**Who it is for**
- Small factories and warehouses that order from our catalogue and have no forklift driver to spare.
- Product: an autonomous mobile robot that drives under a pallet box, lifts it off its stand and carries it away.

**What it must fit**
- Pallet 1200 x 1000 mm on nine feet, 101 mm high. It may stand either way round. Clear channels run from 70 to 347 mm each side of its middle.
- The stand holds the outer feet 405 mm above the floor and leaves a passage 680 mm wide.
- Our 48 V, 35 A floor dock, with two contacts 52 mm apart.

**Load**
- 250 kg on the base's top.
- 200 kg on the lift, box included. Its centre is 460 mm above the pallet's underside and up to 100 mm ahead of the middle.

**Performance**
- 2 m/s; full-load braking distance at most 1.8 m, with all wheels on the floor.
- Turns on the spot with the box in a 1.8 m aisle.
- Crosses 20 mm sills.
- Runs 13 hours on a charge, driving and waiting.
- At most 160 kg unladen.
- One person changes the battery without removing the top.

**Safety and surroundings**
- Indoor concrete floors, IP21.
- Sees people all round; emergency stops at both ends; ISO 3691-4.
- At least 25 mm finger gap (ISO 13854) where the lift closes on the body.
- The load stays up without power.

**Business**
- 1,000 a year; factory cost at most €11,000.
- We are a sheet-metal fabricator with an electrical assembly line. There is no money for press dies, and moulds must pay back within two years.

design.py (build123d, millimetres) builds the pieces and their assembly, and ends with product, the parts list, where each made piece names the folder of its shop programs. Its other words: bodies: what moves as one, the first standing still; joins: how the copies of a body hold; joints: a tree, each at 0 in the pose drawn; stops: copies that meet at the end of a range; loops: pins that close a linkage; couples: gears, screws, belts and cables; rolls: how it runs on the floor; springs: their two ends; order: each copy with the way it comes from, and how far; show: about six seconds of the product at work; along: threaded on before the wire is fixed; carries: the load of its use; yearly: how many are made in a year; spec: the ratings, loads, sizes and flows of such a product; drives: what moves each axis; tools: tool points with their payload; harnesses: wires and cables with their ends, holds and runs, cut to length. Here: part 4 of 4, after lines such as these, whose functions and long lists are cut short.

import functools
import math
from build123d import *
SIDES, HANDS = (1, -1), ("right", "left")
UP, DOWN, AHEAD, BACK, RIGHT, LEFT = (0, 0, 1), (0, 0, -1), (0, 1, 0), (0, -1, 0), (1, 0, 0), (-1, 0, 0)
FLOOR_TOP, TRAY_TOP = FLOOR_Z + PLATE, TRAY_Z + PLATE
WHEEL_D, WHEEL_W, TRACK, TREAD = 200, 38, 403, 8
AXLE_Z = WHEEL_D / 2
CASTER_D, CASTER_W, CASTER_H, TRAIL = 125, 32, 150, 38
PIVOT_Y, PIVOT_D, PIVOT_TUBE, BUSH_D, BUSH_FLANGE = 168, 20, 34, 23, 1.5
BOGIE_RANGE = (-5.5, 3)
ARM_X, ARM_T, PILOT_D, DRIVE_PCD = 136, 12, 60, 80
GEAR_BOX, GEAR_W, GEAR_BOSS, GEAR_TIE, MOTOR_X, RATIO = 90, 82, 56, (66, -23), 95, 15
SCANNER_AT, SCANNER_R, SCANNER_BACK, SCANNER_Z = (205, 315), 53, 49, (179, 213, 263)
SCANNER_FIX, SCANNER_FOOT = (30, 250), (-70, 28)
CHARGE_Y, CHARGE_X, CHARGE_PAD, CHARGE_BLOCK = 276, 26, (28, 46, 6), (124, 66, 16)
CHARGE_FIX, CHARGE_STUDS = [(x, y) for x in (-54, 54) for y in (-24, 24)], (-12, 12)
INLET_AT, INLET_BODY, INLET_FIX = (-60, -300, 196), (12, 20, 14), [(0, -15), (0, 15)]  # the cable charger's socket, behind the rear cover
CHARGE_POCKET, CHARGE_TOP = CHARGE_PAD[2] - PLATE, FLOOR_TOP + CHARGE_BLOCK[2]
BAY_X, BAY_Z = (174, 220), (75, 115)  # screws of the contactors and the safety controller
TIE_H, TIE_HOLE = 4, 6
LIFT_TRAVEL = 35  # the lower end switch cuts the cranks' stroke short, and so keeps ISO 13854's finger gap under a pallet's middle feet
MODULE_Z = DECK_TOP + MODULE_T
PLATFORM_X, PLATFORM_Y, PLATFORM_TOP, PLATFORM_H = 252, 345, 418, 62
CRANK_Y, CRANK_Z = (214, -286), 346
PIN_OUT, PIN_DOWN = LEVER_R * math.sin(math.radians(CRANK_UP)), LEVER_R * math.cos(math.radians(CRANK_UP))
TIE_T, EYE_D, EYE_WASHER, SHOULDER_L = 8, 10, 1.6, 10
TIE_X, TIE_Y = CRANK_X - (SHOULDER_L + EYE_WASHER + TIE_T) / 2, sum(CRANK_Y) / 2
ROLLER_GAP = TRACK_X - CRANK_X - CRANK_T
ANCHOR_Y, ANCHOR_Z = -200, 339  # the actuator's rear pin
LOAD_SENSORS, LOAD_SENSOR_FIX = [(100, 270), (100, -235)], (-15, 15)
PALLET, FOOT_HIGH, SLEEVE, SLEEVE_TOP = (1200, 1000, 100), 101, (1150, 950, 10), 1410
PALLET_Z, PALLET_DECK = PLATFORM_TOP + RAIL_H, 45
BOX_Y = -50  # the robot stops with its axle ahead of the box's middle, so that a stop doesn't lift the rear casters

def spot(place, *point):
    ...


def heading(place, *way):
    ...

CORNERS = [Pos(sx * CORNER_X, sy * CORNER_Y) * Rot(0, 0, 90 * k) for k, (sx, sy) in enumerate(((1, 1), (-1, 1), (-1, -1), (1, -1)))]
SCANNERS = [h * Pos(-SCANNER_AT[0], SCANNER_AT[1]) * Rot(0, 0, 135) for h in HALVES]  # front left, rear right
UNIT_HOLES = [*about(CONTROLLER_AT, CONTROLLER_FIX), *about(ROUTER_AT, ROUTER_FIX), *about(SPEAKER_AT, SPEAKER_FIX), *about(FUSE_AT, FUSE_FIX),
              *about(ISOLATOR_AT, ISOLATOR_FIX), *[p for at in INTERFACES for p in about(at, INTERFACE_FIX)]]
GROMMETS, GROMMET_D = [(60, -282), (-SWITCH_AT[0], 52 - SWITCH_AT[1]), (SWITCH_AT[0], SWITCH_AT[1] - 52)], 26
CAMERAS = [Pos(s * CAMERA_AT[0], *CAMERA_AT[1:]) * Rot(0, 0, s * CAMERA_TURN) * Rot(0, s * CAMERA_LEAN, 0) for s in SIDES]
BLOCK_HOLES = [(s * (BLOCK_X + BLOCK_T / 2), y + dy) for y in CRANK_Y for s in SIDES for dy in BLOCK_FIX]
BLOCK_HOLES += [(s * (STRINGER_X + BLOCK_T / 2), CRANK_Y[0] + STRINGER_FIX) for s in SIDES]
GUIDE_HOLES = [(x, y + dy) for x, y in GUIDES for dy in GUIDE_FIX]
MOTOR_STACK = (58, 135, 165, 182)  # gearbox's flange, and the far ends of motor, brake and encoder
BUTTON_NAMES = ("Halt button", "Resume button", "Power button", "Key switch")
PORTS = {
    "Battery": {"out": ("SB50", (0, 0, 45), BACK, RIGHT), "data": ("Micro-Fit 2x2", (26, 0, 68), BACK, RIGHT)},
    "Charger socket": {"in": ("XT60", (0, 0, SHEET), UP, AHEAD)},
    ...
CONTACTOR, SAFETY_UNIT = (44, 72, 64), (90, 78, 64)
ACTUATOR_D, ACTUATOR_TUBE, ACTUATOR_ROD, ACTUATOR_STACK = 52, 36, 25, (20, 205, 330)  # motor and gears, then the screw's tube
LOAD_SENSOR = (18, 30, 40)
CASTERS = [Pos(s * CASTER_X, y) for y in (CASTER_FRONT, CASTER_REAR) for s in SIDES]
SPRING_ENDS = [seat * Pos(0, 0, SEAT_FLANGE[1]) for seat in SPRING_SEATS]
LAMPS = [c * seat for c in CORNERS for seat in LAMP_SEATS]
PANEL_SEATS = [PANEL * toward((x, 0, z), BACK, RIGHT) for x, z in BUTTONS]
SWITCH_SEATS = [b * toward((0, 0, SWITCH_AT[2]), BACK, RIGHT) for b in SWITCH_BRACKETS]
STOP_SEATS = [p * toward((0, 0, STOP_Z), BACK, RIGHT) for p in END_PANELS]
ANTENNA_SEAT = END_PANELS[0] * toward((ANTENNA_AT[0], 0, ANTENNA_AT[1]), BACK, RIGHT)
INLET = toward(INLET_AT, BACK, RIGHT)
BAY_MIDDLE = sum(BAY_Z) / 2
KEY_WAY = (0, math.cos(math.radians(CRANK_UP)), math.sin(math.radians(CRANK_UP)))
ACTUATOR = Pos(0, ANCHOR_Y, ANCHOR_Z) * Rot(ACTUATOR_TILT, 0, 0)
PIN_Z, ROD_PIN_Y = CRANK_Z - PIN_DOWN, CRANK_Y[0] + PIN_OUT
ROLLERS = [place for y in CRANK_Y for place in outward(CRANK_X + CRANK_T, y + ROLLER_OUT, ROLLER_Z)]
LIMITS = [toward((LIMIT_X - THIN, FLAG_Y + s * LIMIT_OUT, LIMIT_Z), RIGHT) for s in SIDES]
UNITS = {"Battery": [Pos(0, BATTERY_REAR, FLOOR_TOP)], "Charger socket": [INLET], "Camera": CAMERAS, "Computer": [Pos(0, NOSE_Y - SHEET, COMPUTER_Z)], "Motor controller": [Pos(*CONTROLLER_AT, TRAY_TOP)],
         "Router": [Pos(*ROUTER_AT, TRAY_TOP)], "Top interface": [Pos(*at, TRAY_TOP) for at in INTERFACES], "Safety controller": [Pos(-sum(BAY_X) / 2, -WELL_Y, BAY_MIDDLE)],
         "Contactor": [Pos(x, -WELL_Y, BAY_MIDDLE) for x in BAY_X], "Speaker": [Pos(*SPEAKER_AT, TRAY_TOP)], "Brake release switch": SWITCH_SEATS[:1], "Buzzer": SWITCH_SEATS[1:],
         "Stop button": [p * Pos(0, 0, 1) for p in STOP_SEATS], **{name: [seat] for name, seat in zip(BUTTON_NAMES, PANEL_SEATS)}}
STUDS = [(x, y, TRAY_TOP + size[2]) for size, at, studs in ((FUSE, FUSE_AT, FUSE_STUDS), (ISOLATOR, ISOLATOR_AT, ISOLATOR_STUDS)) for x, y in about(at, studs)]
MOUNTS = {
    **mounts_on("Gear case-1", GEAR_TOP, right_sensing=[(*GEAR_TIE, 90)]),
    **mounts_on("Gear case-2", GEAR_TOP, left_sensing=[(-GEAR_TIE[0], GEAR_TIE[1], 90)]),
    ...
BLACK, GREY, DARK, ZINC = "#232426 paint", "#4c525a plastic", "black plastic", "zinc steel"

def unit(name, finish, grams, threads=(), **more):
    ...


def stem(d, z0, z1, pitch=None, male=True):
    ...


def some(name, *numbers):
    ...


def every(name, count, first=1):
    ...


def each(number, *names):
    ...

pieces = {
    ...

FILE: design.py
    "Speaker": unit("loudspeaker 50 mm 8 ohm 2 W", DARK, 70),
    "Buzzer": unit("panel buzzer 22 mm 24 V 0.5 W", DARK, 20, stem(22, 0, -10, 1)),
    "Brake release switch": unit("selector switch 22 mm, one make and one break contact 24 V 3 A", DARK, 30, stem(22, 0, -10, 1)),
    "Stop button": unit("emergency stop button 22 mm, short body, two break contacts 24 V 3 A", "#c0281e plastic", 35, stem(22, 0, -10, 1)),
    "Stop disc": unit("yellow backing disc 60 for a stop button", "#e8b424 plastic", 3),
    "Switch ring": unit("knurled fixing ring M22 x 1", DARK, 2, stem(22, 0, 5, 1, False)),
    "Halt button": unit("push button 16 mm red 24 V 1 A", "red plastic", 12, stem(16, 0, -10, 1)),
    "Resume button": unit("push button 16 mm steel 24 V 1 A", "stainless steel", 12, stem(16, 0, -10, 1)),
    "Power button": unit("push button 16 mm green 24 V 1 A", "#7fd69a plastic", 12, stem(16, 0, -10, 1)),
    "Key switch": unit("key switch 16 mm 24 V 1 A", "stainless steel", 20, stem(16, 0, -10, 1)),
    "Button ring": unit("knurled fixing ring M16 x 1", DARK, 1, stem(16, 0, 4, 1, False)),
    "Cover knob": unit("knob screw M5, white 24 mm knob", "white plastic", 9, stem(5, 0, -11)),
    "Antenna": unit("dual-band stub antenna with SMA bulkhead", DARK, 12, stem(6.34, 0, -9, 0.7)),
    "Antenna nut": unit("SMA bulkhead ring 1/4-36", "brass", 0.4, stem(6.34, 0, 2, 0.7, False)),
    "End switch": unit("inductive sensor M8 x 1 with its rear nut, 3 mm range, 24 V, PNP normally closed, 200 mA", "nickel", 20, stem(8, 0, 14, 1)),
    "Load sensor": unit("laser photoelectric sensor with background suppression, 24 V 1 W", "blue plastic", 35),
    "Pallet": unit("twin-sheet pallet 1200 x 1000 on nine feet", "#2e2e2d plastic", 11000, material="HDPE", prop=True),
    "Box sleeve": unit("folding sleeve of cellular board 1150 x 950", "#7d7f83 plastic", 10000, material="PP", prop=True),
}

HOUSINGS = ["Corner housing-1", "Corner housing-2", "Panel housing-1", "Corner housing-3"]
WELLS = each(1, "Well front right", "Well front left", "Well rear right", "Well rear left")
EDGINGS = [*every("Grommet", len(GROMMETS)), *every("Motor edging", 2), *every("Bay edging", 2), "Nose edging-1"]
FLOOR_STUDS = every("Block stud", len(BLOCK_HOLES)) + every("Guide stud", len(GUIDE_HOLES))
WHEELS = ["front right", "front left", "rear right", "rear left"]


def mounts(*hosts):
    return [f"Tie mount-{n}" for n, (host, _) in enumerate(MOUNTS.values(), 1) if host in hosts]


def hinge(name, on, at, axis=RIGHT, **more):
    return {"name": name, "type": "hinge", "on": on, "moves": name, "at": list(at), "axis": list(axis), **more}


bodies, joints, joins, stops, springs, couples, drives, loops = {"chassis": ["Tray-1"]}, [], [], [], [], [], [], []
for n, (hand, s) in enumerate(zip(HANDS, SIDES), 1):
    bogie, wheel, rotor = f"{hand} bogie", f"{hand} wheel", f"{hand} rotor"
    bodies[bogie] = [*each(n, "Bogie arm", "Caster pad", "Pivot tube", "Spring seat", "Seat screw", "Gear case", "Motor stator", "Motor brake", "Motor encoder", "Axle housing", "Lip seal", "Caster plate"),
                     *some("Pivot bush", n, n + 2), *some("Bearing outer ring", n, n + 2), *every("Drive screw", 4, 4 * n - 3), *every("Caster screw", 4, 4 * n - 3), *mounts(f"Gear case-{n}")]
    bodies[wheel] = [*each(n, "Axle", "Axle sleeve", "Gear output", "Gear key", "Hub key", "Wheel hub", "Tread"),
                     *[c for name in ("Bearing inner ring", "Axle washer", "Axle screw") for c in some(name, n, n + 2)]]
    bodies[rotor] = each(n, "Motor rotor", "Gear input")
    joints += [hinge(bogie, "chassis", (s * ARM_X, PIVOT_Y, AXLE_Z), range=list(BOGIE_RANGE), holds_by="load"),  # the floor under its two wheels sets it
               hinge(wheel, bogie, (s * TRACK / 2, 0, AXLE_Z), LEFT),
               hinge(rotor, bogie, (s * MOTOR_X, -MOTOR_STACK[0], AXLE_Z), AHEAD)]
    stops += [{"joint": bogie, "at": at, "between": [f"Bogie arm-{n}", f"Buffer-{2 * n - 1 + k}"]} for k, at in enumerate(BOGIE_RANGE)]
    springs.append({"copy": f"Bogie spring-{n}", "from": [bogie, spot(SPRING_ENDS[n - 1])], "to": ["chassis", spot(SPRING_ENDS[n + 1])]})
    couples.append({"follows": rotor, "drive": wheel, "ratio": s * RATIO, "between": each(n, "Gear input", "Gear output"), "unit": True})
    drives.append({"joint": wheel, "by": each(n, "Motor stator", "Motor rotor"), "rated": 22, "peak": 60, "speed": 1146, "brake": True})
    joins += [[f"Tunnel wall-{n}", other, "weld"] for other in ("Floor plate-1", "Battery stop-1", "Tray-1")]
    joins += [[f"Pivot cheek-{k}", other, "weld"] for k in (n, n + 2) for other in (WELLS[n - 1], f"Bulkhead-{n}", "Tray-1")]
    joins += [[f"Bulkhead-{n}", other, "weld"] for other in (f"Tunnel wall-{n}", "Tray-1")] + [[f"Sill-{n}", other, "weld"] for other in (*some("Load post", n, n + 2), "Tray-1")]
    joins += [[f"Caster shelf-{n}", WELLS[n + 1], "weld"], [*each(n, "Bogie arm", "Caster pad"), "weld"], [*each(n, "Bogie arm", "Pivot tube"), "weld"],
              [*each(n, "Tread", "Wheel hub"), "overmould"], [*each(n, "Lip seal", "Axle housing"), "press"]]
    for k in (n, n + 2):  # the bearings' outer rings are a push fit in H7 and may float
        joins += [[f"Pivot bush-{k}", f"Pivot tube-{n}", "press"], [f"Bearing inner ring-{k}", f"Axle-{n}", "press"], [f"Bearing outer ring-{k}", f"Axle housing-{n}", "press"],
                  [f"Track plate-{k}", f"Frame side-{n}", "weld"], [*each(k, "Shaft bush", "Bearing block"), "press"],
                  [f"Tube plug-{k}", f"Frame side-{n}", "press"], [f"Guard nut-{k}", f"Wheel guard-{n}", "press"], [*each(k, "Platform dowel", "Track plate"), "press"]]
    joins += [[c, f"Switch bracket-{n}", "press"] for c in every("Switch bracket nut", 2, 2 * n - 1)]
    joins += [[*each(n, "Bar nut", "Tunnel wall"), "press"], [f"Battery pad-{n}", "Battery stop-1", "glue"]]
    joins += [[f"Module wall-{n}", other, "weld"] for other in ("Module floor-1", "Rear panel-1", "Front panel-1", f"Module ledge-{n}", "Module cap-1", "Module cap-2")]
    joins += [[f"Shaft bush-{n + 4}", f"Stringer-{n}", "press"], [f"Platform end-{n}", "Platform-1", "weld"], [*each(n, "Grip strip", "Rail"), "glue"], ["Pallet-1", f"Grip strip-{n}", "rests"]]
    joins += [[c, f"Rail-{n}", "glue"] for c in every("Rail curtain", 2, 2 * n - 1)]  # contact adhesive
    joins += [[f"Deck collar-{n}", "Deck-1", "glue"], [f"Sensor window-{n}", "Platform-1", "glue"], [*each(n, "Side wiper", "Edge bar"), "glue"], [*each(n, "End wiper", "Module cap"), "glue"]]
    joins += [[f"Splash guard-{n}", other, "weld"] for other in (WELLS[n + 1], "Tray-1")] + [[f"Frame end-{n}", other, "weld"] for other in every("Frame side", 2)]
for n, (name, place) in enumerate(zip(WHEELS, CASTERS), 1):
    bodies[f"{name} swivel"], bodies[f"{name} caster"] = [f"Caster fork-{n}"], each(n, "Caster wheel", "Caster tread")
    joints += [hinge(f"{name} swivel", f"{HANDS[n - 1]} bogie" if n < 3 else "chassis", spot(place, 0, 0, CASTER_H - 8), UP),
               hinge(f"{name} caster", f"{name} swivel", spot(place, 0, -TRAIL, CASTER_D / 2), LEFT)]
    joins += [[WELLS[n - 1], other, "weld"] for other in ("Floor plate-1", "Tray-1")]
    joins += [[f"Lamp holder {hand}-{n}", HOUSINGS[n - 1], "glue"] for hand in HANDS]  # solvent cement
joins += [[c, "Tray-1", "weld"] for c in (*every("Cover lug", 6), *every("Load post", 4), *every("Deck post", 6), *every("Fascia rest", 8), "Button panel-1", "Socket lug-1")]
joins += [[f"Tie mount-{n}", host, "press"] for n, (host, _) in enumerate(MOUNTS.values(), 1)]
joins += [[c, "Tray-1", "snap"] for c in EDGINGS] + [[c, "Platform-1", "snap"] for c in every("Access plug", 4)] + [[c, "Module floor-1", "press"] for c in FLOOR_STUDS]
joins += [[*each(n, "Proximity sensor", "Lamp board"), "solder"] for n in range(1, 9)]
joins += [[panel, other, "weld"] for panel, cap in (("Front panel-1", 1), ("Rear panel-1", 2)) for other in ("Module floor-1", f"Module cap-{cap}")]
joins.append(["Box sleeve-1", "Pallet-1", "rests"])

bodies["platform"] = ["Platform-1", *every("Track plate", 4), *every("Frame side", 2), *every("Frame end", 2), *every("Tube plug", 4), *every("Platform dowel", 4), *every("Platform end", 2),
                      *every("Sensor window", 2), *every("Access plug", 4), *every("Rail", 2), *every("Grip strip", 2), *every("Rail curtain", 4), *every("Rail screw", 8), "Pallet-1", "Box sleeve-1"]
# The end switches end the lift's range, 17 above the module's floor, and 6 and 18 inside the upper and lower ends of the actuator's stroke.
# The rollers carry the load, and the guide blocks only side forces
joints.append({"name": "lift", "type": "slide", "on": "chassis", "moves": "platform", "at": [0, 0, PLATFORM_TOP], "axis": list(UP), "range": [-LIFT_TRAVEL, 0]})
for n, (end, y) in enumerate(zip(("front", "rear"), CRANK_Y), 1):
    bodies[f"{end} crank"] = [f"Crank shaft-{n}", *[c for k in (2 * n - 1, 2 * n) for c in each(k, "Shaft spacer", "Crank key", "Crank", "Crank washer", "Crank screw", "Roller stud", "Shoulder screw", "Eye washer")]]
    joints.append(hinge(f"{end} crank", "chassis", (0, y, CRANK_Z)))
bodies["front crank"] += ["Lever key-1", *every("Drive lever", 2), *every("Lever bush", 2), *every("Lever screw", 2)]
for n, (name, place) in enumerate(zip(WHEELS, ROLLERS), 1):
    bodies[f"{name} roller"] = [f"Roller-{n}"]
    joints.append(hinge(f"{name} roller", f"{name.split()[0]} crank", spot(place, 0, 0, ROLLER_GAP + 5)))
for n, (hand, s) in enumerate(zip(HANDS, SIDES), 1):
    bodies[f"{hand} tie rod"] = [f"Tie rod-{n}", *some("Eye bush", n, n + 2)]
    joins += [[c, f"Tie rod-{n}", "press"] for c in some("Eye bush", n, n + 2)] + [[*each(n, "Lever bush", "Drive lever"), "press"]]
    joints.append(hinge(f"{hand} tie rod", "front crank", (s * (TIE_X + TIE_T / 2), ROD_PIN_Y, PIN_Z)))
    loops.append({"between": [f"{hand} tie rod", "rear crank"], "at": [s * (TIE_X + TIE_T / 2), CRANK_Y[1] + PIN_OUT, PIN_Z], "axis": list(RIGHT)})

bodies["actuator"], bodies["actuator rod"] = ["Actuator-1"], each(1, "Actuator rod", "Rod pin", "Pin clip")
joints += [hinge("actuator", "chassis", (0, ANCHOR_Y, ANCHOR_Z)),
           {"name": "actuator rod", "type": "slide", "on": "actuator", "moves": "actuator rod", "at": spot(ACTUATOR, 0, ACTUATOR_STACK[2] - 20, 0), "axis": heading(ACTUATOR, *AHEAD)}]
loops += [{"between": ["actuator rod", "front crank"], "at": [0, ROD_PIN_Y, PIN_Z], "axis": list(RIGHT)},
          *[{"between": ["platform", f"{name} roller"], "type": "slot", "along": list(AHEAD), "at": spot(place, 0, 0, ROLLER_GAP + 5), "axis": list(RIGHT)} for name, place in zip(WHEELS, ROLLERS)]]
# 6 kN through lever and cranks, less the bushes' friction. The actuator has no brake: its screw locks itself
drives.append({"joint": "lift", "by": ["Actuator-1", "Actuator rod-1"], "rated": 3000, "peak": 3800, "speed": 12, "brake": True})


# Order of assembly

def put(what, way, travel=40):
    return {"put": [what] if isinstance(what, str) else what, "from": list(way), "travel": travel}


def group(name, first, *steps):
    return {"group": name, "steps": [{"put": [first] if isinstance(first, str) else first}, *steps]}


def bogie_steps(n, s):
    out, inward = (s, 0, 0), (-s, 0, 0)
    return [
        group(f"axle {n}", f"Axle-{n}", *[put(each(k, "Bearing inner ring", "Bearing outer ring"), inward, 160) for k in (n, n + 2)],
              put(f"Axle sleeve-{n}", inward, 140), put(each(n, "Gear key", "Hub key"), AHEAD, 20)),
        group(f"wheel {n}", f"Wheel hub-{n}", {"put": [f"Tread-{n}"], "in_place": "poured"}),  # injected round the hub
        group(f"bogie {n}", f"Bogie arm-{n}", put(f"Pivot tube-{n}", out, 90), put(f"Caster pad-{n}", AHEAD, 120), put(f"Pivot bush-{n}", out), put(f"Pivot bush-{n + 2}", inward),
              put(each(n, "Gear case", "Gear output", "Gear input", "Motor stator", "Motor rotor", "Motor brake", "Motor encoder"), inward),
              put(mounts(f"Gear case-{n}"), UP), put(f"Axle housing-{n}", out), put(f"@axle {n}", out, 170), put(every("Drive screw", 4, 4 * n - 3), out, 90), put(f"Lip seal-{n}", out, 50),
              put(f"Axle washer-{n + 2}", inward), put(f"Axle screw-{n + 2}", inward), put(f"@wheel {n}", out, 70), put(f"Axle washer-{n}", out), put(f"Axle screw-{n}", out),
              put(f"Spring seat-{n}", UP, 60), put(f"Seat screw-{n}", UP, 60), put(f"Bogie spring-{n}", UP, 60)),
        # The fixture's clamp draws the bogie up against its spring until the pin is in
        put(f"@bogie {n}", DOWN, 200), put(f"Pivot pin-{n}", out, 130), put(f"Pivot washer-{n}", inward, 22), put(f"Pivot nut-{n}", inward, 20),
        group(f"guard {n}", f"Wheel guard-{n}", put(f"Guard nut-{n}", BACK), put(f"Guard nut-{n + 2}", AHEAD)), put(f"@guard {n}", out, 60)]


def corner_steps(n):
    steps = []
    for k, hand in zip((2 * n - 1, 2 * n), HANDS):
        inward = heading(LAMPS[k - 1], *AHEAD)
        steps += [put(f"Lens-{k}", inward, 10), put(f"Lamp holder {hand}-{n}", inward, 10), put(f"@lamp {k}", inward, 10), put(every("Lamp screw", 2, 2 * k - 1), inward, 15)]
    return [*[group(f"lamp {k}", f"Lamp board-{k}", put(f"Proximity sensor-{k}", heading(LAMPS[k - 1], *BACK), 10)) for k in (2 * n - 1, 2 * n)],
            group(f"corner {n}", HOUSINGS[n - 1], *steps), put(f"@corner {n}", heading(CORNERS[n - 1], 1, 1, 0), 120)]


def device_steps(device, ring, seat):
    return [put(device, heading(seat, *UP), 45), put(ring, heading(seat, *DOWN), 40)]


def shaft_end_steps(k, s):
    return [put(f"@block {k}", (s, 0, 0), 70), put(f"Shaft spacer-{k}", (s, 0, 0), 50), put(f"Crank key-{k}", KEY_WAY, 15)]


def linkage_group(n, s):
    return group(f"linkage {n}", f"Tie rod-{n}", *[put(some(name, n, n + 2), (s, 0, 0)) for name in ("Eye bush", "Eye washer", "Crank")], put(some("Shoulder screw", n, n + 2), (-s, 0, 0)),
                 *[put(each(k, "Roller stud", "Roller"), (s, 0, 0)) for k in (n, n + 2)])


UNDER_CAPS = [f"Tie mount-{list(MOUNTS).index(name) + 1}" for name in ("front 1", "rear_stop 1")]
order = [
    {"put": ["Tray-1"]}, put(every("Load post", 4) + every("Deck post", 6), UP), put([*every("Sill", 2), *every("Fascia rest", 8), "Button panel-1"], UP, 80),
    put(every("Tunnel wall", 2), DOWN), put("Battery stop-1", AHEAD),
    put([*every("Cover lug", 6), *every("Pivot cheek", 4), "Socket lug-1"], DOWN), put(every("Bulkhead", 2), DOWN, 200), put(WELLS, DOWN, 200), put(every("Caster shelf", 2), BACK, 160),
    put(every("Splash guard", 2), DOWN, 200), put("Floor plate-1", DOWN),
    {"put": every("Bar nut", 2), "path": [[0, 8, 0], [0, 0, -40], [0, -110, 0]]}, put(every("Battery pad", 2), BACK, 640),
    put(every("Buffer", 4), DOWN, 30), put(every("Buffer nut", 4), UP), put(some("Spring seat", 3, 4), DOWN), put(some("Seat screw", 3, 4), DOWN), put(EDGINGS, UP),
    put(mounts("Tunnel wall-1"), RIGHT, 20), {"put": mounts("Tunnel wall-2"), "path": [[-12, 0, 0], [0, 105, 0], [-40, 0, 0], [0, 0, -260]]},
    put(mounts("Battery stop-1", "Well rear left-1"), AHEAD, 20), put(mounts("Tray-1"), UP),
    put("Contactor-1", RIGHT, 120), put("Contactor-2", RIGHT, 80), put("Safety controller-1", LEFT, 120), put(every("Bay screw", 8), BACK),
    *bogie_steps(1, 1), *bogie_steps(2, -1), put(some("Guard screw", 1, 2), AHEAD), put(some("Guard screw", 3, 4), BACK),
    group("charger", "Charge block-1", put(every("Charge pad", 2), DOWN), put(every("Pad washer", 2), UP), put(some("Pad screw", 1, 3), UP), put(every("Contact sleeve", 2), UP)),
    {"put": ["@charger"], "path": [[0, 0, 10], [0, 120, 0]]}, put(every("Charge block washer", 4), UP), put(every("Charge block screw", 4), UP),
    put("Charger socket-1", BACK, 100), put(every("Socket screw", 2), BACK),
    group("nose", "Nose bracket-1", *[step for n in (1, 2) for step in (put(f"Camera-{n}", heading(CAMERAS[n - 1], *AHEAD)), put(every("Camera screw", 2, 2 * n - 1), heading(CAMERAS[n - 1], *BACK)))],
          put("Computer-1", BACK), put(every("Computer screw", 4), AHEAD)),
    *[put(each(n, "Caster plate", "Caster fork", "Caster wheel", "Caster tread"), DOWN, 140) for n in range(1, 5)], put(every("Caster screw", 16), DOWN, 12),
    put(every("Standoff", 6), UP), put("Power board-1", UP), put(every("Board screw", 6), UP),
    put([*each(1, "Motor controller", "Router", "Speaker", "Main fuse", "Disconnect switch"), *every("Top interface", 2)], UP, 60), put(every("Unit screw", len(UNIT_HOLES)), UP),
    put(some("Pad screw", 2, 4), UP, 260), put("@nose", AHEAD, 120), put(every("Nose screw", 2), DOWN),
    *[step for n in (1, 2) for step in (
        group(f"scanner {n}", f"Scanner-{n}", put(f"Scanner bracket-{n}", heading(SCANNERS[n - 1], *LEFT)), put(every("Scanner screw", 2, 2 * n - 1), heading(SCANNERS[n - 1], *LEFT))),
        put(f"@scanner {n}", UP, 80),
        group(f"waist block {n}", f"Switch bracket-{n}", put(every("Switch bracket nut", 2, 2 * n - 1), DOWN), *device_steps(("Brake release switch-1", "Buzzer-1")[n - 1], f"Switch ring-{n}", SWITCH_SEATS[n - 1])),
        put(f"@waist block {n}", heading(SWITCH_SEATS[n - 1], *UP), 120))],
    put(every("Scanner foot screw", 4), UP), put(every("Switch bracket screw", 4), UP),
    put(every("Diffuser", 4), UP), put(every("Status board", 4), UP), put(every("Status screw", 8), UP),
    *[step for n, name in enumerate(BUTTON_NAMES) for step in device_steps(f"{name}-1", f"Button ring-{n + 1}", PANEL_SEATS[n])],
    *[step for n in range(1, 5) for step in corner_steps(n)],
    put("Rear fascia-1", BACK), put("Front fascia-1", AHEAD), put("Side fascia-1", RIGHT), put("Side fascia-2", LEFT), put(every("Fascia screw", 20), DOWN, 230),
    put("Battery-1", BACK, 620), put("Battery bar-1", BACK, 60), put(every("Bar screw", 2), BACK), put(every("Stud nut", 4), UP),
    group("deck", "Deck-1", put(every("Deck collar", 2), DOWN), put(every("Bumper", 4), DOWN), put(every("Bumper screw", 8), DOWN)), put("@deck", UP), put(every("Deck screw", 6), UP),
    put("Side cover-1", RIGHT, 130), put(some("Cover screw", 1, 2), RIGHT, 100), put("Side cover-2", LEFT, 130), put(some("Cover screw", 5, 6), LEFT, 100),
    put("Front cover-1", AHEAD, 120), put(some("Cover screw", 3, 4), AHEAD, 90), put("Rear cover-1", BACK, 120), put(every("Cover knob", 2), BACK, 90),
    group("module", "Module floor-1", put(FLOOR_STUDS, DOWN), put(every("Module wall", 2), UP), put("Rear panel-1", UP, 70), put("Front panel-1", UP, 70), put(every("Module ledge", 2), UP), put(every("Module cap", 2), UP),
          put("Service plate-1", AHEAD), put(every("Service screw", 4), BACK), *device_steps("Antenna-1", "Antenna nut-1", ANTENNA_SEAT),
          *[step for n in (1, 2) for step in (put(f"Stop disc-{n}", heading(STOP_SEATS[n - 1], *UP)), *device_steps(f"Stop button-{n}", f"Switch ring-{n + 2}", STOP_SEATS[n - 1]))],
          put(every("Edge bar", 2), UP), put(every("Edge screw", 8), UP), put("End wiper-1", BACK), put("End wiper-2", AHEAD), put(every("Side wiper", 2), UP),
          put(every("Guide block", 4), UP, 70), put(every("Guide washer", 8), UP, 70), put(every("Guide nut", 8), UP, 70)),
    put("@module", UP), put(every("Module bolt", 4), UP),
    put([c for c in mounts("Module floor-1") if c not in UNDER_CAPS], UP, 70), *[{"put": [c], "path": [[0, 0, 10], [0, -s * 50, 0], [0, 0, 70]]} for c, s in zip(UNDER_CAPS, SIDES)],
    *[group(f"block {k}", f"Bearing block-{k}" if k < 5 else f"Stringer-{k - 4}", put(f"Shaft bush-{k}", RIGHT)) for k in range(1, 7)],
    *[group(f"lever {n}", f"Drive lever-{n}", put(f"Lever bush-{n}", RIGHT)) for n in (1, 2)],
    group("rear shaft", "Crank shaft-2", *shaft_end_steps(3, 1), *shaft_end_steps(4, -1)), linkage_group(1, 1), linkage_group(2, -1),
    group("lift gear", "Crank shaft-1", put("Lever key-1", KEY_WAY, 15), put("@lever 1", RIGHT, 200), put("@lever 2", LEFT, 200), put(every("Lever screw", 2), KEY_WAY),
          put(["Actuator-1", "Actuator rod-1"], DOWN), put("Rod pin-1", LEFT), put("Pin clip-1", AHEAD),
          put("@block 5", RIGHT, 170), put("@block 6", LEFT, 170), put("Anchor pin-1", LEFT, 100), put("Pin clip-2", AHEAD),
          *shaft_end_steps(1, 1), *shaft_end_steps(2, -1), put("@linkage 1", RIGHT), put("@rear shaft", LEFT), put("@linkage 2", LEFT),
          *[put(some(name, n, n + 2), (s, 0, 0)) for n, s in enumerate(SIDES, 1) for name in ("Crank washer", "Crank screw")]),
    put("@lift gear", UP, 90), put(every("Block washer", len(BLOCK_HOLES)), UP, 60), put(every("Block nut", len(BLOCK_HOLES)), UP, 60),
    put(every("Standoff", 4, 7), UP), put("Lift board-1", UP, 70), put(every("Board screw", 4, 7), UP),
    group("end switches", "Limit bracket-1", put(every("End switch", 2), LEFT), put(every("End switch nut", 2), RIGHT)),
    put("@end switches", UP, 70), put(every("Load sensor", 2), UP, 70), put(every("Limit screw", 2) + every("Sensor screw", 4), UP),
    group("frame", "Frame side-1", put(some("Track plate", 1, 3), LEFT), put(every("Frame end", 2), LEFT), put("Frame side-2", LEFT), put(some("Track plate", 2, 4), RIGHT),
          put(some("Tube plug", 1, 2), AHEAD), put(some("Tube plug", 3, 4), BACK), put(every("Platform dowel", 4), UP)),
    {"put": ["@frame"], "path": [[0, -52, 0], [0, 0, 60]]},
    group("platform", "Platform-1", put(every("Platform end", 2), DOWN, 70), put(every("Sensor window", 2), UP)), put("@platform", UP, 80),
    put(every("Rail", 2), UP), put(every("Rail screw", 8), UP), put(every("Access plug", 4), UP), put(every("Grip strip", 2), UP), put(some("Rail curtain", 1, 2), LEFT), put(some("Rail curtain", 3, 4), RIGHT),
    put("Pallet-1", UP, 120), put("Box sleeve-1", UP, 80),
]


# Wiring. The nets of each kind of plug, from pin 1 on.

FIELDS, ENCODERS = [f"FIELD_{n}" for n in range(1, 5)], ["LEFT_A", "LEFT_B", "RIGHT_A", "RIGHT_B"]
PINS = {
    "battery": ["GND", "VBAT"], "contactors": ["VDRIVE", "VBAT"], "drives": ["GND", "VDRIVE"], "charge": ["GND", "CHARGE"], "battery data": ["CAN_H", "CAN_L", "THERMISTOR", "GND"],
    "router": ["+24V_PC", "GND"], "computer": ["+24V_PC", "GND", "CAN_H", "CAN_L"], "control": ["+24V_AUX", "GND", "CAN_H", "CAN_L"], "inlet": ["GND", "INLET"],
    **{f"{hand} wheel": [f"{hand.upper()}_BRAKE", "BRAKE_RETURN", "+24V_SCAN", "GND", f"{hand.upper()}_A", f"{hand.upper()}_B"] for hand in HANDS},
    "coils": ["COIL_1", "COIL_RETURN", "+24V_SAFE", "MIRROR_1", "COIL_2", "COIL_RETURN", "MIRROR_1", "MIRROR_2"],
    "safety inputs": ["+24V_SAFE", "GND", "FRONT_A", "FRONT_B", "REAR_A", "REAR_B", "STOP_A", "STOP_B", "TEST_A", "TEST_B", "RESUME", "RELEASE", "MIRROR_2", "LIFT_MIRROR",
                      "BRAKE_MIRROR", "BRAKE_RETURN", "CAN_H", "CAN_L"],
    "safety outputs": ["COIL_1", "COIL_2", "SAFE_A", "SAFE_B", "BRAKE_RELAY", "PRECHARGE", "RIGHT_BRAKE", "LEFT_BRAKE", *FIELDS, *ENCODERS],
    "front scanner": ["+24V_SCAN", "GND", "FRONT_A", "FRONT_B", *FIELDS], "rear scanner": ["+24V_SCAN", "GND", "REAR_A", "REAR_B", *FIELDS],
    "buttons": ["HALT", "GND", "+24V_AUX", "RESUME", "POWER", "GND", "MODE", "GND"], "release": ["+24V_AUX", "RELEASE", "COIL_RETURN", "GND"],
    "buzzer": ["+24V_AUX", "BUZZER"], "speaker": ["SOUND_A", "SOUND_B"],
    "rear lights": ["+5V_REAR", "GND", "DATA_REAR", "SDA", "SCL"], "front lights": ["+5V_FRONT", "GND", "DATA_FRONT", "SDA", "SCL"],
    "lights": ["+5V", "GND", "DATA", "SDA", "SCL"], "lights onward": ["+5V", "GND", "DATA_OUT", "SDA", "SCL"],
    "top power": ["+48V", "GND", "+24V_TOP", "LIFT_MIRROR", "SAFE_A", "SAFE_B"],
    "top signals": ["RAISE", "LOWER", "BELOW_TOP", "ABOVE_BOTTOM", "LOAD_1", "LOAD_2", "TEST_A", "TEST_B", "STOP_A", "STOP_B"],
    "actuator": ["LIFT_A", "LIFT_B"], "end switches": ["+24V_TOP", "GND", "BELOW_TOP", "+24V_TOP", "GND", "ABOVE_BOTTOM"], "load 1": ["+24V_TOP", "GND", "LOAD_1"], "load 2": ["+24V_TOP", "GND", "LOAD_2"],
    "rear stop": ["TEST_A", "LOOP_A", "TEST_B", "LOOP_B"], "front stop": ["LOOP_A", "STOP_A", "LOOP_B", "STOP_B"],
}
# Sockets on the boards, from J1 on: kind, place and turn
POWER_SOCKETS = {
    "battery": ("XT90", -24, -42, 180), "contactors": ("XT90", 36, -42, 180), "drives": ("XT90", 15, 42, 0), "charge": ("XT90", -20, 42, 0), "battery data": ("Micro-Fit", 14, -56, 0),
    "router": ("Micro-Fit", -90, -8, 90), "computer": ("Micro-Fit", -47, 55, 0), "control": ("Micro-Fit", 32, 55, 0), "coils": ("Micro-Fit", 90, -38, 90),
    "safety inputs": ("Micro-Fit", -90, -36, 90), "safety outputs": ("Micro-Fit", -74, -35, 90), "front scanner": ("Micro-Fit", -77, 55, 0), "rear scanner": ("Micro-Fit", 70, -54, 0),
    "buttons": ("JST XH", -45, -46, 90), "release": ("JST XH", -78, -57, 0), "buzzer": ("JST XH", 76, 57, 0), "speaker": ("JST XH", 91, -12, 90),
    "rear lights": ("JST XH", -59, -57, 0), "front lights": ("JST XH", 62, 57, 0), "top power": ("Mini-Fit", 89, 40, 90), "top signals": ("Micro-Fit", 90, 14, 90),
    "right wheel": ("Micro-Fit", 46, 55, 0), "left wheel": ("Micro-Fit", -60.5, 55, 0), "inlet": ("XT60", -36, 53, -90)}
LIFT_SOCKETS = {
    "top power": ("Mini-Fit", -14, 56, 0), "top signals": ("Micro-Fit", 12, 54, 0), "actuator": ("Mini-Fit", -14, -36, 90), "end switches": ("JST XH", 34, 54, 90),
    "load 1": ("JST XH", -36, 60, 0), "load 2": ("JST XH", -4, -62, 0), "rear stop": ("JST XH", -26, -62, 0), "front stop": ("JST XH", -35, 48, 0)}
LAMP_SOCKET, STATUS_SOCKET = (20, 33), (100, 3)
HEAVY, ETHERNET, COAX = "6 mm2 silicone", {"kind": "Cat6 cable", "d": 4}, {"kind": "coax RG174", "d": 2.8}
POLES = (-179, -155)  # y of a contactor's two main terminals


def on_board(name, board="Power board-1", sockets=POWER_SOCKETS):
    return {"board": board, "ref": f"J{list(sockets).index(name) + 1}", "keyed": "a label with the socket's number"}


def on_lift_board(name):
    return on_board(name, "Lift board-1", LIFT_SOCKETS)


def end(copy, by, at, out, row=UP, place=Location(), **more):
    return {"on": copy, "by": by, "at": spot(place, *at), "out": heading(place, *out), "row": heading(place, *row), **more}


def port(name, use, n=1, **more):
    return end(f"{name}-{n}", *PORTS[name][use], UNITS[name][n - 1], **more)


def pole(n, y):
    return end(f"Contactor-{n}", "ferrule", (BAY_X[n - 1], y, BAY_MIDDLE + CONTACTOR[2] / 2), UP, AHEAD)


def colour(net, k):
    return "black" if net == "GND" else "red" if net[0] in "+V" or net == "CHARGE" else ("white", "yellow", "green", "blue", "brown", "grey", "violet", "orange")[k % 8]


def wires(nets, size, amps, a="a", b="b", first=1):
    """Pin for pin, from pin first of one end and pin 1 of the other."""
    return [[net, f"{a}.{first + k}", f"{b}.{k + 1}", f"{size} {colour(net, k)}", amps] for k, net in enumerate(nets)]


def light_wires(source, a="a", b="b"):
    return wires([x if x == y else f"{x}>{y}" for x, y in zip(PINS[source], PINS["lights"])], "AWG24", 1, a, b)


def cable(kind, nets, amps, b="b", first=1, a="a", lands=1):
    return {"kind": kind, "from": a, "to": b, "cores": [[net, str(first + k), str(lands + k), colour(net, k), amps] for k, net in enumerate(nets)]}


def harness(name, ends, runs, across=4, after="Bar screw-2", forks=None, cover=None, **contents):
    """Its ties are those that its runs name; across is the bundle's diameter."""
    holds = {mount: {"tie": f"Tie mount-{n}", "at": spot(place, 0, 0, TIE_H + across / 2), "along": heading(place, *RIGHT)}
             for n, (mount, (_, place)) in enumerate(MOUNTS.items(), 1) if any(mount in run for run in runs)}
    return {"name": name, "after": after, "ends": ends, "holds": {**holds, **(forks or {})}, "runs": [{"via": runs[0], "cover": cover} if cover else runs[0], *runs[1:]], **contents}


def lead(name, a, b, via, **more):
    return harness(name, {"a": a, "b": b}, [["a", *via, "b"]], **more)


def patch(name, a, b, via, kind, **more):
    return lead(name, a, b, via, across=kind["d"], cables=[{**kind, "from": "a", "to": "b"}], **more)


# Rails: VBAT, 41 to 54 V, from the battery through the 50 A fuse and the disconnect switch to the power board. The dock (35 A) or a cable charger (12 A) charges it through
# an ideal diode, and through a switch that the board opens on the battery's CAN reports or its thermistor. The dock stays dead until it reads the board's 25k across the pads.
# VDRIVE is VBAT behind both contactors, which break the plus alone and close once a resistor has precharged it. It feeds the motor controller, which drives each motor
# (12 A, 35 A peak) by its Hall tracks and encoder. Its logic and the encoders stay on through a stop.
# +48V, on an 8 A time-lag fuse, goes through the right top interface to the lift board, whose relays reverse the actuator (3.2 A). A breaker there cuts a stall at 6 A
# after 85 ms, a sixth of what melts the fuse, and resets when the stop relays drop. Each end switch feeds the coil of the relay that drives toward it.
# +24V, 5 A, has five self-resetting fuses, sized for 60 C: PC 3 A (computer, cameras and router, 1.7 A), SAFE 2.6 A (safety controller, contactors and brakes, 1.4 A),
# SCAN 0.75 A (scanners, speed pick-ups), AUX 0.75 A (drive logic, buttons, buzzer) and TOP 0.5 A (lift relays and sensors).
# +5V, 3 A, comes from the battery or from either charger, so a robot whose battery has cut off wakes and charges. It feeds the board's controller, the speaker's amplifier
# and two chains of lamps and proximity sensors, fused at 1.5 A each. The power button starts it; switched off, or under 42 V, all converters stop.
# Both stop buttons (pulse-tested) and both scanners reach the safety controller on two channels each. It alone feeds the contactors, the brakes and the lift's two force-guided
# stop relays, and reads their mirror contacts. Each brake has a pulse-tested output of its own, and a force-guided relay breaks their return; either applies them.
# It reads that relay's mirror contact and, before each start, the return's voltage. It picks the scanners' fields by the encoders' second pick-ups, which reach it
# on cables of their own, with one field all round for the lift's stroke, and reports its state on CAN.
# The brake release only asks the safety controller, and breaks the contactors' coils, so a released robot can't drive.
harnesses = [
    harness("Battery lead", {"a": port("Battery", "out"), "b": on_board("battery"), "data": port("Battery", "data"), "bus": on_board("battery data"),
                             "fuse": end("Main fuse-1", "ring M5", STUDS[0], RIGHT), "switch": end("Disconnect switch-1", "ring M5", STUDS[3], RIGHT)},
            [["a", 195, [4, -362, 100], [22, -352, 150], [54, -312, 170], "battery riser", 35, "fork"], ["data", 155, [34, -340, 112], [52, -300, 160], "battery riser"],
             ["fork", 65, [52, -270, 262], "fuse"], ["fork", 175, [58, -250, 268], [10, -215, 258], "battery 1", 36, "b"], ["fork", 210, [60, -245, 272], [20, -175, 275], "bus"],
             ["switch", 125, [-55, -222, 246], "battery 1"]], 11, forks={"fork": {"at": [*GROMMETS[0], TRAY_TOP + 8], "along": list(UP)}},
            wires=[["GND", "a.1", "b.1", f"{HEAVY} black", 35], ["VCELLS", "a.2", "fuse.1", f"{HEAVY} red", 35], ["VBAT", "switch.1", "b.2", f"{HEAVY} red", 35]],
            cables=[cable("4x0.14 screened cable", PINS["battery data"], 0.1, "bus", a="data")]),
    lead("Fuse link", end("Main fuse-1", "ring M5", STUDS[1], LEFT), end("Disconnect switch-1", "ring M5", STUDS[2], RIGHT), [100], wires=wires(["VFUSED"], HEAVY, 35)),
    harness("Charging lead", {"a": on_board("charge"), **{hand: end(f"Pad screw-{2 * n}", "ring M5", (s * CHARGE_X, CHARGE_Y + CHARGE_STUDS[1], CHARGE_TOP), (-s * 0.6, -0.8, 0))
                                                          for n, (hand, s) in enumerate(zip(HANDS, SIDES), 1)}},
            [["a", 67, "charge 1", 320, [-8, 160, 266], [0, 225, 268], [0, 255, 235], "charge riser"], *[["charge riser", 97, [s * 5, 254, 70], hand] for hand, s in zip(HANDS, SIDES)]], 11, "Pad screw-4",
            wires=[["GND", "a.1", "left.1", f"{HEAVY} black", 35], ["CHARGE", "a.2", "right.1", f"{HEAVY} red", 35]]),
    lead("Charger socket lead", on_board("inlet"), end("Charger socket-1", "lead", (0, 0, -INLET_BODY[2]), DOWN, AHEAD, INLET),
         [150, [-50, 14, 275], [-58, 18, 222], "inlet 3", 102, "inlet 2", 102, "inlet 1", 56], across=8, wires=wires(PINS["inlet"], "2.5 mm2 silicone", 12)),
    harness("Contactor loop", {"a": on_board("contactors"), "b": pole(1, POLES[0]), "c": pole(2, POLES[0])},
            [["a", 72, "contactors 1", 105, [140, -174, 236], "fork"], ["fork", 68, "b"], ["fork", 90, [200, -176, 160], "c"]], 11, forks={"fork": {"at": [166, -166, 195], "along": list(UP)}},
            wires=[["VBAT", "a.2", "b.1", f"{HEAVY} red", 24], ["VDRIVE", "a.1", "c.1", f"{HEAVY} orange", 24]]),
    lead("Contactor link", pole(1, POLES[1]), pole(2, POLES[1]), [79, [197, -155, 158]], wires=wires(["VLINK"], HEAVY, 24)),
    lead("Drive feed", on_board("drives"), port("Motor controller", "supply"), [67, "drives 1", 52], across=11, wires=wires(PINS["drives"], HEAVY, 24)),
    harness("Contactor coils", {"a": on_board("coils"), "b": port("Contactor", "coil"), "c": port("Contactor", "coil", 2)},
            [["a", 155, [115, -112, 268], [154, -128, 235], "fork"], ["fork", 55, "b"], ["fork", 85, [200, -134, 156], "c"]], forks={"fork": {"at": [162, -130, 180], "along": list(UP)}},
            wires=wires(PINS["coils"][:4], "AWG24", 0.2) + wires(PINS["coils"][4:], "AWG24", 0.2, b="c", first=5)),
    harness("Safety loom", {"a": on_board("safety inputs"), "b": port("Safety controller", "inputs"), "c": on_board("safety outputs"), "d": port("Safety controller", "outputs")},
            [["fork", 140, [-160, -165, 240], "safety riser"], ["a", 55, "fork"], ["c", 80, [-88, -112, 280], "fork"], ["safety riser", 46, "b"], ["safety riser", 65, [-170, -160, 158], "d"]], 10, cover="braid",
            forks={"fork": {"at": [-120, -128, 274], "along": [-0.7, -0.7, 0]}},
            wires=wires(PINS["safety inputs"][:2], "AWG20", 1.4) + wires(PINS["safety inputs"], "AWG24", 0.1)[2:] + wires(PINS["safety outputs"], "AWG24", 0.4, "c", "d")),
    lead("Drive control", on_board("control"), port("Motor controller", "control"), [120, [36, 12, 266], "control 1", 65], cover="twisted", wires=wires(PINS["control"], "AWG24", 0.3)),
    lead("Computer supply", on_board("computer"), port("Computer", "supply"), [120, [-42, 12, 266], "computer 1", 290, [-30, 160, 262], [-24, 260, 262]], across=5, cover="twisted",
         wires=wires(PINS["computer"], "AWG20", 1.5)),
    lead("Router supply", on_board("router"), port("Router", "supply"), [65, [-102, -58, 260]], wires=wires(PINS["router"], "AWG20", 0.3)),
    patch("Computer network", port("Router", "computer"), port("Computer", "network"), [162, [-122, 92, 234], "network 1", 75, "network 2", 160, [-96, 258, 244], [-58, 276, 250]], ETHERNET),
    lead("Speaker lead", on_board("speaker"), port("Speaker", "in"), [70, [106, -70, 258]], wires=wires(PINS["speaker"], "AWG24", 0.5)),
    lead("Top power", on_board("top power"), port("Top interface", "power below"), [135, [108, -10, 274], "top_power 1", 53], across=7, wires=wires(PINS["top power"], "AWG18", 3.5)),
    lead("Top signals", on_board("top signals"), port("Top interface", "signals below"), [135, [118, -36, 270], "top_signals 1", 100], across=6, cover="braid", wires=wires(PINS["top signals"], "AWG24", 0.1)),
    patch("Router antenna lead", port("Router", "antenna"), port("Top interface", "antenna below", 2), [135], COAX),
]


def scanner_lead(n, s):
    return end(f"Scanner-{n}", "lead", (-SCANNER_BACK, s * 9, SCANNER_FIX[1]), LEFT, AHEAD, SCANNERS[n - 1])


harnesses += [
    lead("Front scanner cable", on_board("front scanner"), scanner_lead(1, -1), [140, [-86, 8, 272], "front_scanner 1", 97, "front_scanner 2", 155, [-140, 245, 246]], across=4.9,
         cables=[cable("8x0.14 cable", PINS["front scanner"], 0.2)]),
    lead("Rear scanner cable", on_board("rear scanner"), scanner_lead(2, 1), [145, [82, -145, 272], "rear_scanner 1", 79], across=4.9, cables=[cable("8x0.14 cable", PINS["rear scanner"], 0.2)]),
    patch("Front scanner network", port("Router", "front scanner"), scanner_lead(1, 1), [138, "front_network 1", 162, [-160, 235, 246]], ETHERNET),
    patch("Rear scanner network", port("Router", "rear scanner"), scanner_lead(2, -1), [125, [-182, -175, 236], "rear_network 2", 200, "rear_network 1", 135], ETHERNET),
]
for n, (hand, s) in enumerate(zip(HANDS, SIDES), 1):
    brake, encoder = [end(f"Motor {name}-{n}", "lead", (s * MOTOR_X, y, AXLE_Z + r), UP, RIGHT) for name, y, r in (("brake", -150, 36), ("encoder", -174, 26))]
    harnesses += [
        lead(f"Motor cable {hand}", port("Motor controller", f"{hand} motor"), end(f"Motor stator-{n}", "lead", (s * MOTOR_X, 32 - MOTOR_STACK[1], AXLE_Z + 51), AHEAD, RIGHT),
             [49, f"{hand}_motor 1", 235, [s * 86, -5, 190]], across=7.6, cables=[cable("3x1.5 screened robot cable", [f"{hand.upper()}_{phase}" for phase in "UVW"], 12)]),
        harness(f"Feedback cable {hand}", {"a": port("Motor controller", f"{hand} feedback"), "safe": on_board(f"{hand} wheel"), "b": encoder, "c": brake},
                [["a", 56, f"{hand}_feedback 1", 158, f"{hand}_sensing 1"], [f"{hand}_sensing 1", 190, [s * 66, -115, 160], [s * 82, -160, 160], "b"], [f"{hand}_sensing 1", 155, [s * 82, -120, 168], "c"],
                 ["safe", 155, [s * 72, 18, 278], f"{hand}_brake 1", 115, [s * 82, 132, 248], f"{hand}_feedback 1"]], 9.6,
                cables=[cable("7x0.14 screened robot cable", ["+5V_ENCODER", "GND", *[f"{hand.upper()}_{track}" for track in ("TRACK_A", "TRACK_B", "HALL_U", "HALL_V", "HALL_W")]], 0.1),
                        cable("2x0.25 robot cable", PINS[f"{hand} wheel"][:2], 0.4, "c", a="safe"),
                        cable("4x0.14 screened robot cable", PINS[f"{hand} wheel"][2:], 0.1, first=3, a="safe", lands=8)]),
        patch(f"Camera cable {hand}", port("Computer", hand, exit=list(UP)), port("Camera", hand, n, exit=list(DOWN)), [70], {"kind": "USB cable", "d": 3.5, "amps": 0.7})]

# Corner buttons, brake release, buzzer and the feeds of the two light chains, each of which runs half way round the robot from board to board
CHAIN = [c for k in range(4) for c in (f"Lamp board-{(2 * k + 5) % 8 + 1}", f"Status board-{k + 1}", f"Lamp board-{(2 * k + 6) % 8 + 1}")]
LINK_WAYS = {4: [100, "lights 1", 85], 5: [85, "lights 2", 100], 10: [100, "lights 3", 85], 11: [85, "lights 4", 100]}
harnesses += [
    harness("Rear loom", {"a": on_board("buttons"), "r": on_board("release"), "l": on_board("rear lights"), "lamp": {"board": CHAIN[0], "ref": "J1"}, "switch": port("Brake release switch", "contacts"),
                          **{f"b{k}": port(name, "contacts", keyed="a sleeve in the button's colour") for k, name in enumerate(BUTTON_NAMES)}},
            [["panel 4", 65, "panel 3", 105, [-92, -280, 234], "panel 2"], ["a", 95, [-54, -128, 260], "panel 4"], ["r", 70, [-75, -136, 254], "panel 4"], ["l", 80, [-64, -134, 256], "panel 4"],
             ["panel 2", 95, [-165, -328, 256], "lamp"], ["panel 2", 130, [-172, -290, 244], [-182, -260, 222], [-182, -260, 204], "switch"], ["panel 2", 70, "panel 1"],
             ["panel 1", 65, "b0"], ["panel 1", 60, "b1"], ["panel 1", 65, "b2"], ["panel 1", 70, "b3"]], 7.6, cover="braid",
            wires=[*[w for k in range(4) for w in wires(PINS["buttons"][2 * k:2 * k + 2], "AWG24", 0.1, b=f"b{k}", first=2 * k + 1)],
                   *wires(PINS["release"], "AWG24", 0.3, "r", "switch"), *light_wires("rear lights", "l", "lamp")]),
    harness("Front loom", {"a": on_board("buzzer"), "l": on_board("front lights"), "lamp": {"board": CHAIN[6], "ref": "J1"}, "b": port("Buzzer", "in")},
            [["fork", 140, [170, 50, 254], "buzzer 1", 120, "buzzer 2"], ["a", 50, "fork"], ["l", 65, [75, 0, 266], "fork"],
             ["buzzer 2", 90, [182, 256, 226], [182, 260, 204], "b"], ["buzzer 2", 155, [172, 310, 255], "lamp"]], 5, cover="braid", forks={"fork": {"at": [104, 14, 266], "along": [0.87, 0.5, 0]}},
            wires=wires(PINS["buzzer"], "AWG24", 0.1) + light_wires("front lights", "l", "lamp"))]
harnesses += [lead(f"Light link {k + 1}", {"board": a, "ref": "J2", "keyed": "a label on each end"}, {"board": b, "ref": "J1"}, LINK_WAYS.get(k + 1, [135 if k % 3 == 2 else 70]),
                   wires=light_wires("lights onward")) for k, (a, b) in enumerate(zip(CHAIN, CHAIN[1:])) if b != CHAIN[6]]

# In the lift module
LAST, SENSOR_CABLE = "Sensor screw-4", "3x0.14 cable"


def load_lead(n):
    x, y = LOAD_SENSORS[n - 1]
    return end(f"Load sensor-{n}", "lead", (x - LOAD_SENSOR[0] / 2, y, MODULE_Z + 28), LEFT, AHEAD)

harnesses += [
    lead("Lift power", port("Top interface", "power above"), on_lift_board("top power"), [150, [126, 116, 326], "lift_power 1", 135, [82, -52, 354]], across=7, after=LAST,
         wires=wires(PINS["top power"], "AWG18", 3.5)),
    harness("Lift signals", {"base": port("Top interface", "signals above"), "board": on_lift_board("top signals"), "a": on_lift_board("end switches"),
                             **{key: end(f"End switch-{n}", "lead", (0, 0, -16), DOWN, RIGHT, LIMITS[n - 1]) for n, key in enumerate("bc", 1)}},
            [["base", 150, [130, 126, 336], "lift_signals 2", 80, "lift_signals 1", 95, [106, -62, 348], "board"], ["lift_signals 1", 100, [120, -62, 344], "a"],
             ["lift_signals 1", 115, [100, 50, 330], "b"], ["lift_signals 1", 64, [104, 12, 330], "c"]], 8, LAST, cover="braid", wires=wires(PINS["top signals"], "AWG24", 0.1, "base", "board"),
            cables=[cable(SENSOR_CABLE, PINS["end switches"][:3], 0.1), cable(SENSOR_CABLE, PINS["end switches"][3:], 0.1, "c", 4)]),
    patch("Antenna lead", port("Top interface", "antenna above", 2), end("Antenna-1", "lead", (0, 0, -9), DOWN, RIGHT, ANTENNA_SEAT),
          [145, [-130, 130, 330], "antenna 1", 125, "antenna 2", 125, "antenna 3", 120, "antenna 4", 95, [-83, -344, 309]], COAX, after=LAST),
    lead("Actuator lead", on_lift_board("actuator"), end("Actuator-1", "lead", (24, 40, -10), RIGHT, AHEAD, ACTUATOR), [140, [54, -162, 330], [70, -168, 354]], after=LAST,
         wires=wires(PINS["actuator"], "AWG18 silicone", 3.2)),
    harness("Front stop lead", {"a": on_lift_board("load 1"), "b": load_lead(1), "board": on_lift_board("front stop"), "stop": port("Stop button", "contacts", 2)},
            [["front 5", 110, "front 4", 110, "front 3"], ["a", 85, [60, -58, 340], "front 5"], ["board", 110, [62, -66, 348], "front 5"], ["front 3", 100, "b"],
             ["front 3", 90, "front 2", 105, [60, 344, 308], "front 1", 44, "stop"]], 5.5, LAST,
            wires=wires(PINS["front stop"], "AWG24", 0.1, "board", "stop"), cables=[cable(SENSOR_CABLE, PINS["load 1"], 0.1)]),
    lead("Rear load sensor lead", on_lift_board("load 2"), load_lead(2), [85, [80, -208, 346], [70, -226, 338]], after=LAST, cables=[cable(SENSOR_CABLE, PINS["load 2"], 0.1)]),
    lead("Rear stop lead", on_lift_board("rear stop"), port("Stop button", "contacts"), [90, [68, -218, 338], "rear_stop 3", 90, "rear_stop 2", 105, [-60, -344, 308], "rear_stop 1", 44], after=LAST,
         wires=wires(PINS["rear stop"], "AWG24", 0.1)),
]

product = {
    "name": "Autonomous mobile robot with rail lift",
    "yearly": 1000,
    "pieces": pieces, "bodies": bodies, "joins": joins, "joints": joints, "stops": stops, "springs": springs, "loops": loops, "couples": couples, "drives": drives,
    "rolls": {"along": list(AHEAD), "wheels": [*[[f"{hand} wheel", f"Tread-{n}"] for n, hand in enumerate(HANDS, 1)], *[[f"{name} caster", f"Caster tread-{n}"] for n, name in enumerate(WHEELS, 1)]]},
    "tools": [{"on": "Platform-1", "at": [0, BOX_Y, (PALLET_Z + PALLET_DECK + SLEEVE_TOP) / 2], "payload_kg": 200}],  # the middle of the box
    "carries": [{"on": ["Rail-1", "Rail-2"], "newtons": 2000}],
    "harnesses": harnesses,
    "order": order,
    "show": [{"light": True, "seconds": 0.3}, {"move": {"roll": 700}, "seconds": 1.8}, {"move": {"lift": -LIFT_TRAVEL}, "seconds": 1.2}, {"move": {"lift": 0}, "seconds": 1.2},
             {"move": {"roll": 700 - 4 * TRAIL, **{f"{name} swivel": 180 for name in WHEELS}}, "seconds": 0.8}, {"move": {"roll": 0}, "seconds": 1.4}],
    "spec": {"grams": 141000, "volts": 48, "ip": 21, "run_hours": 13},
}
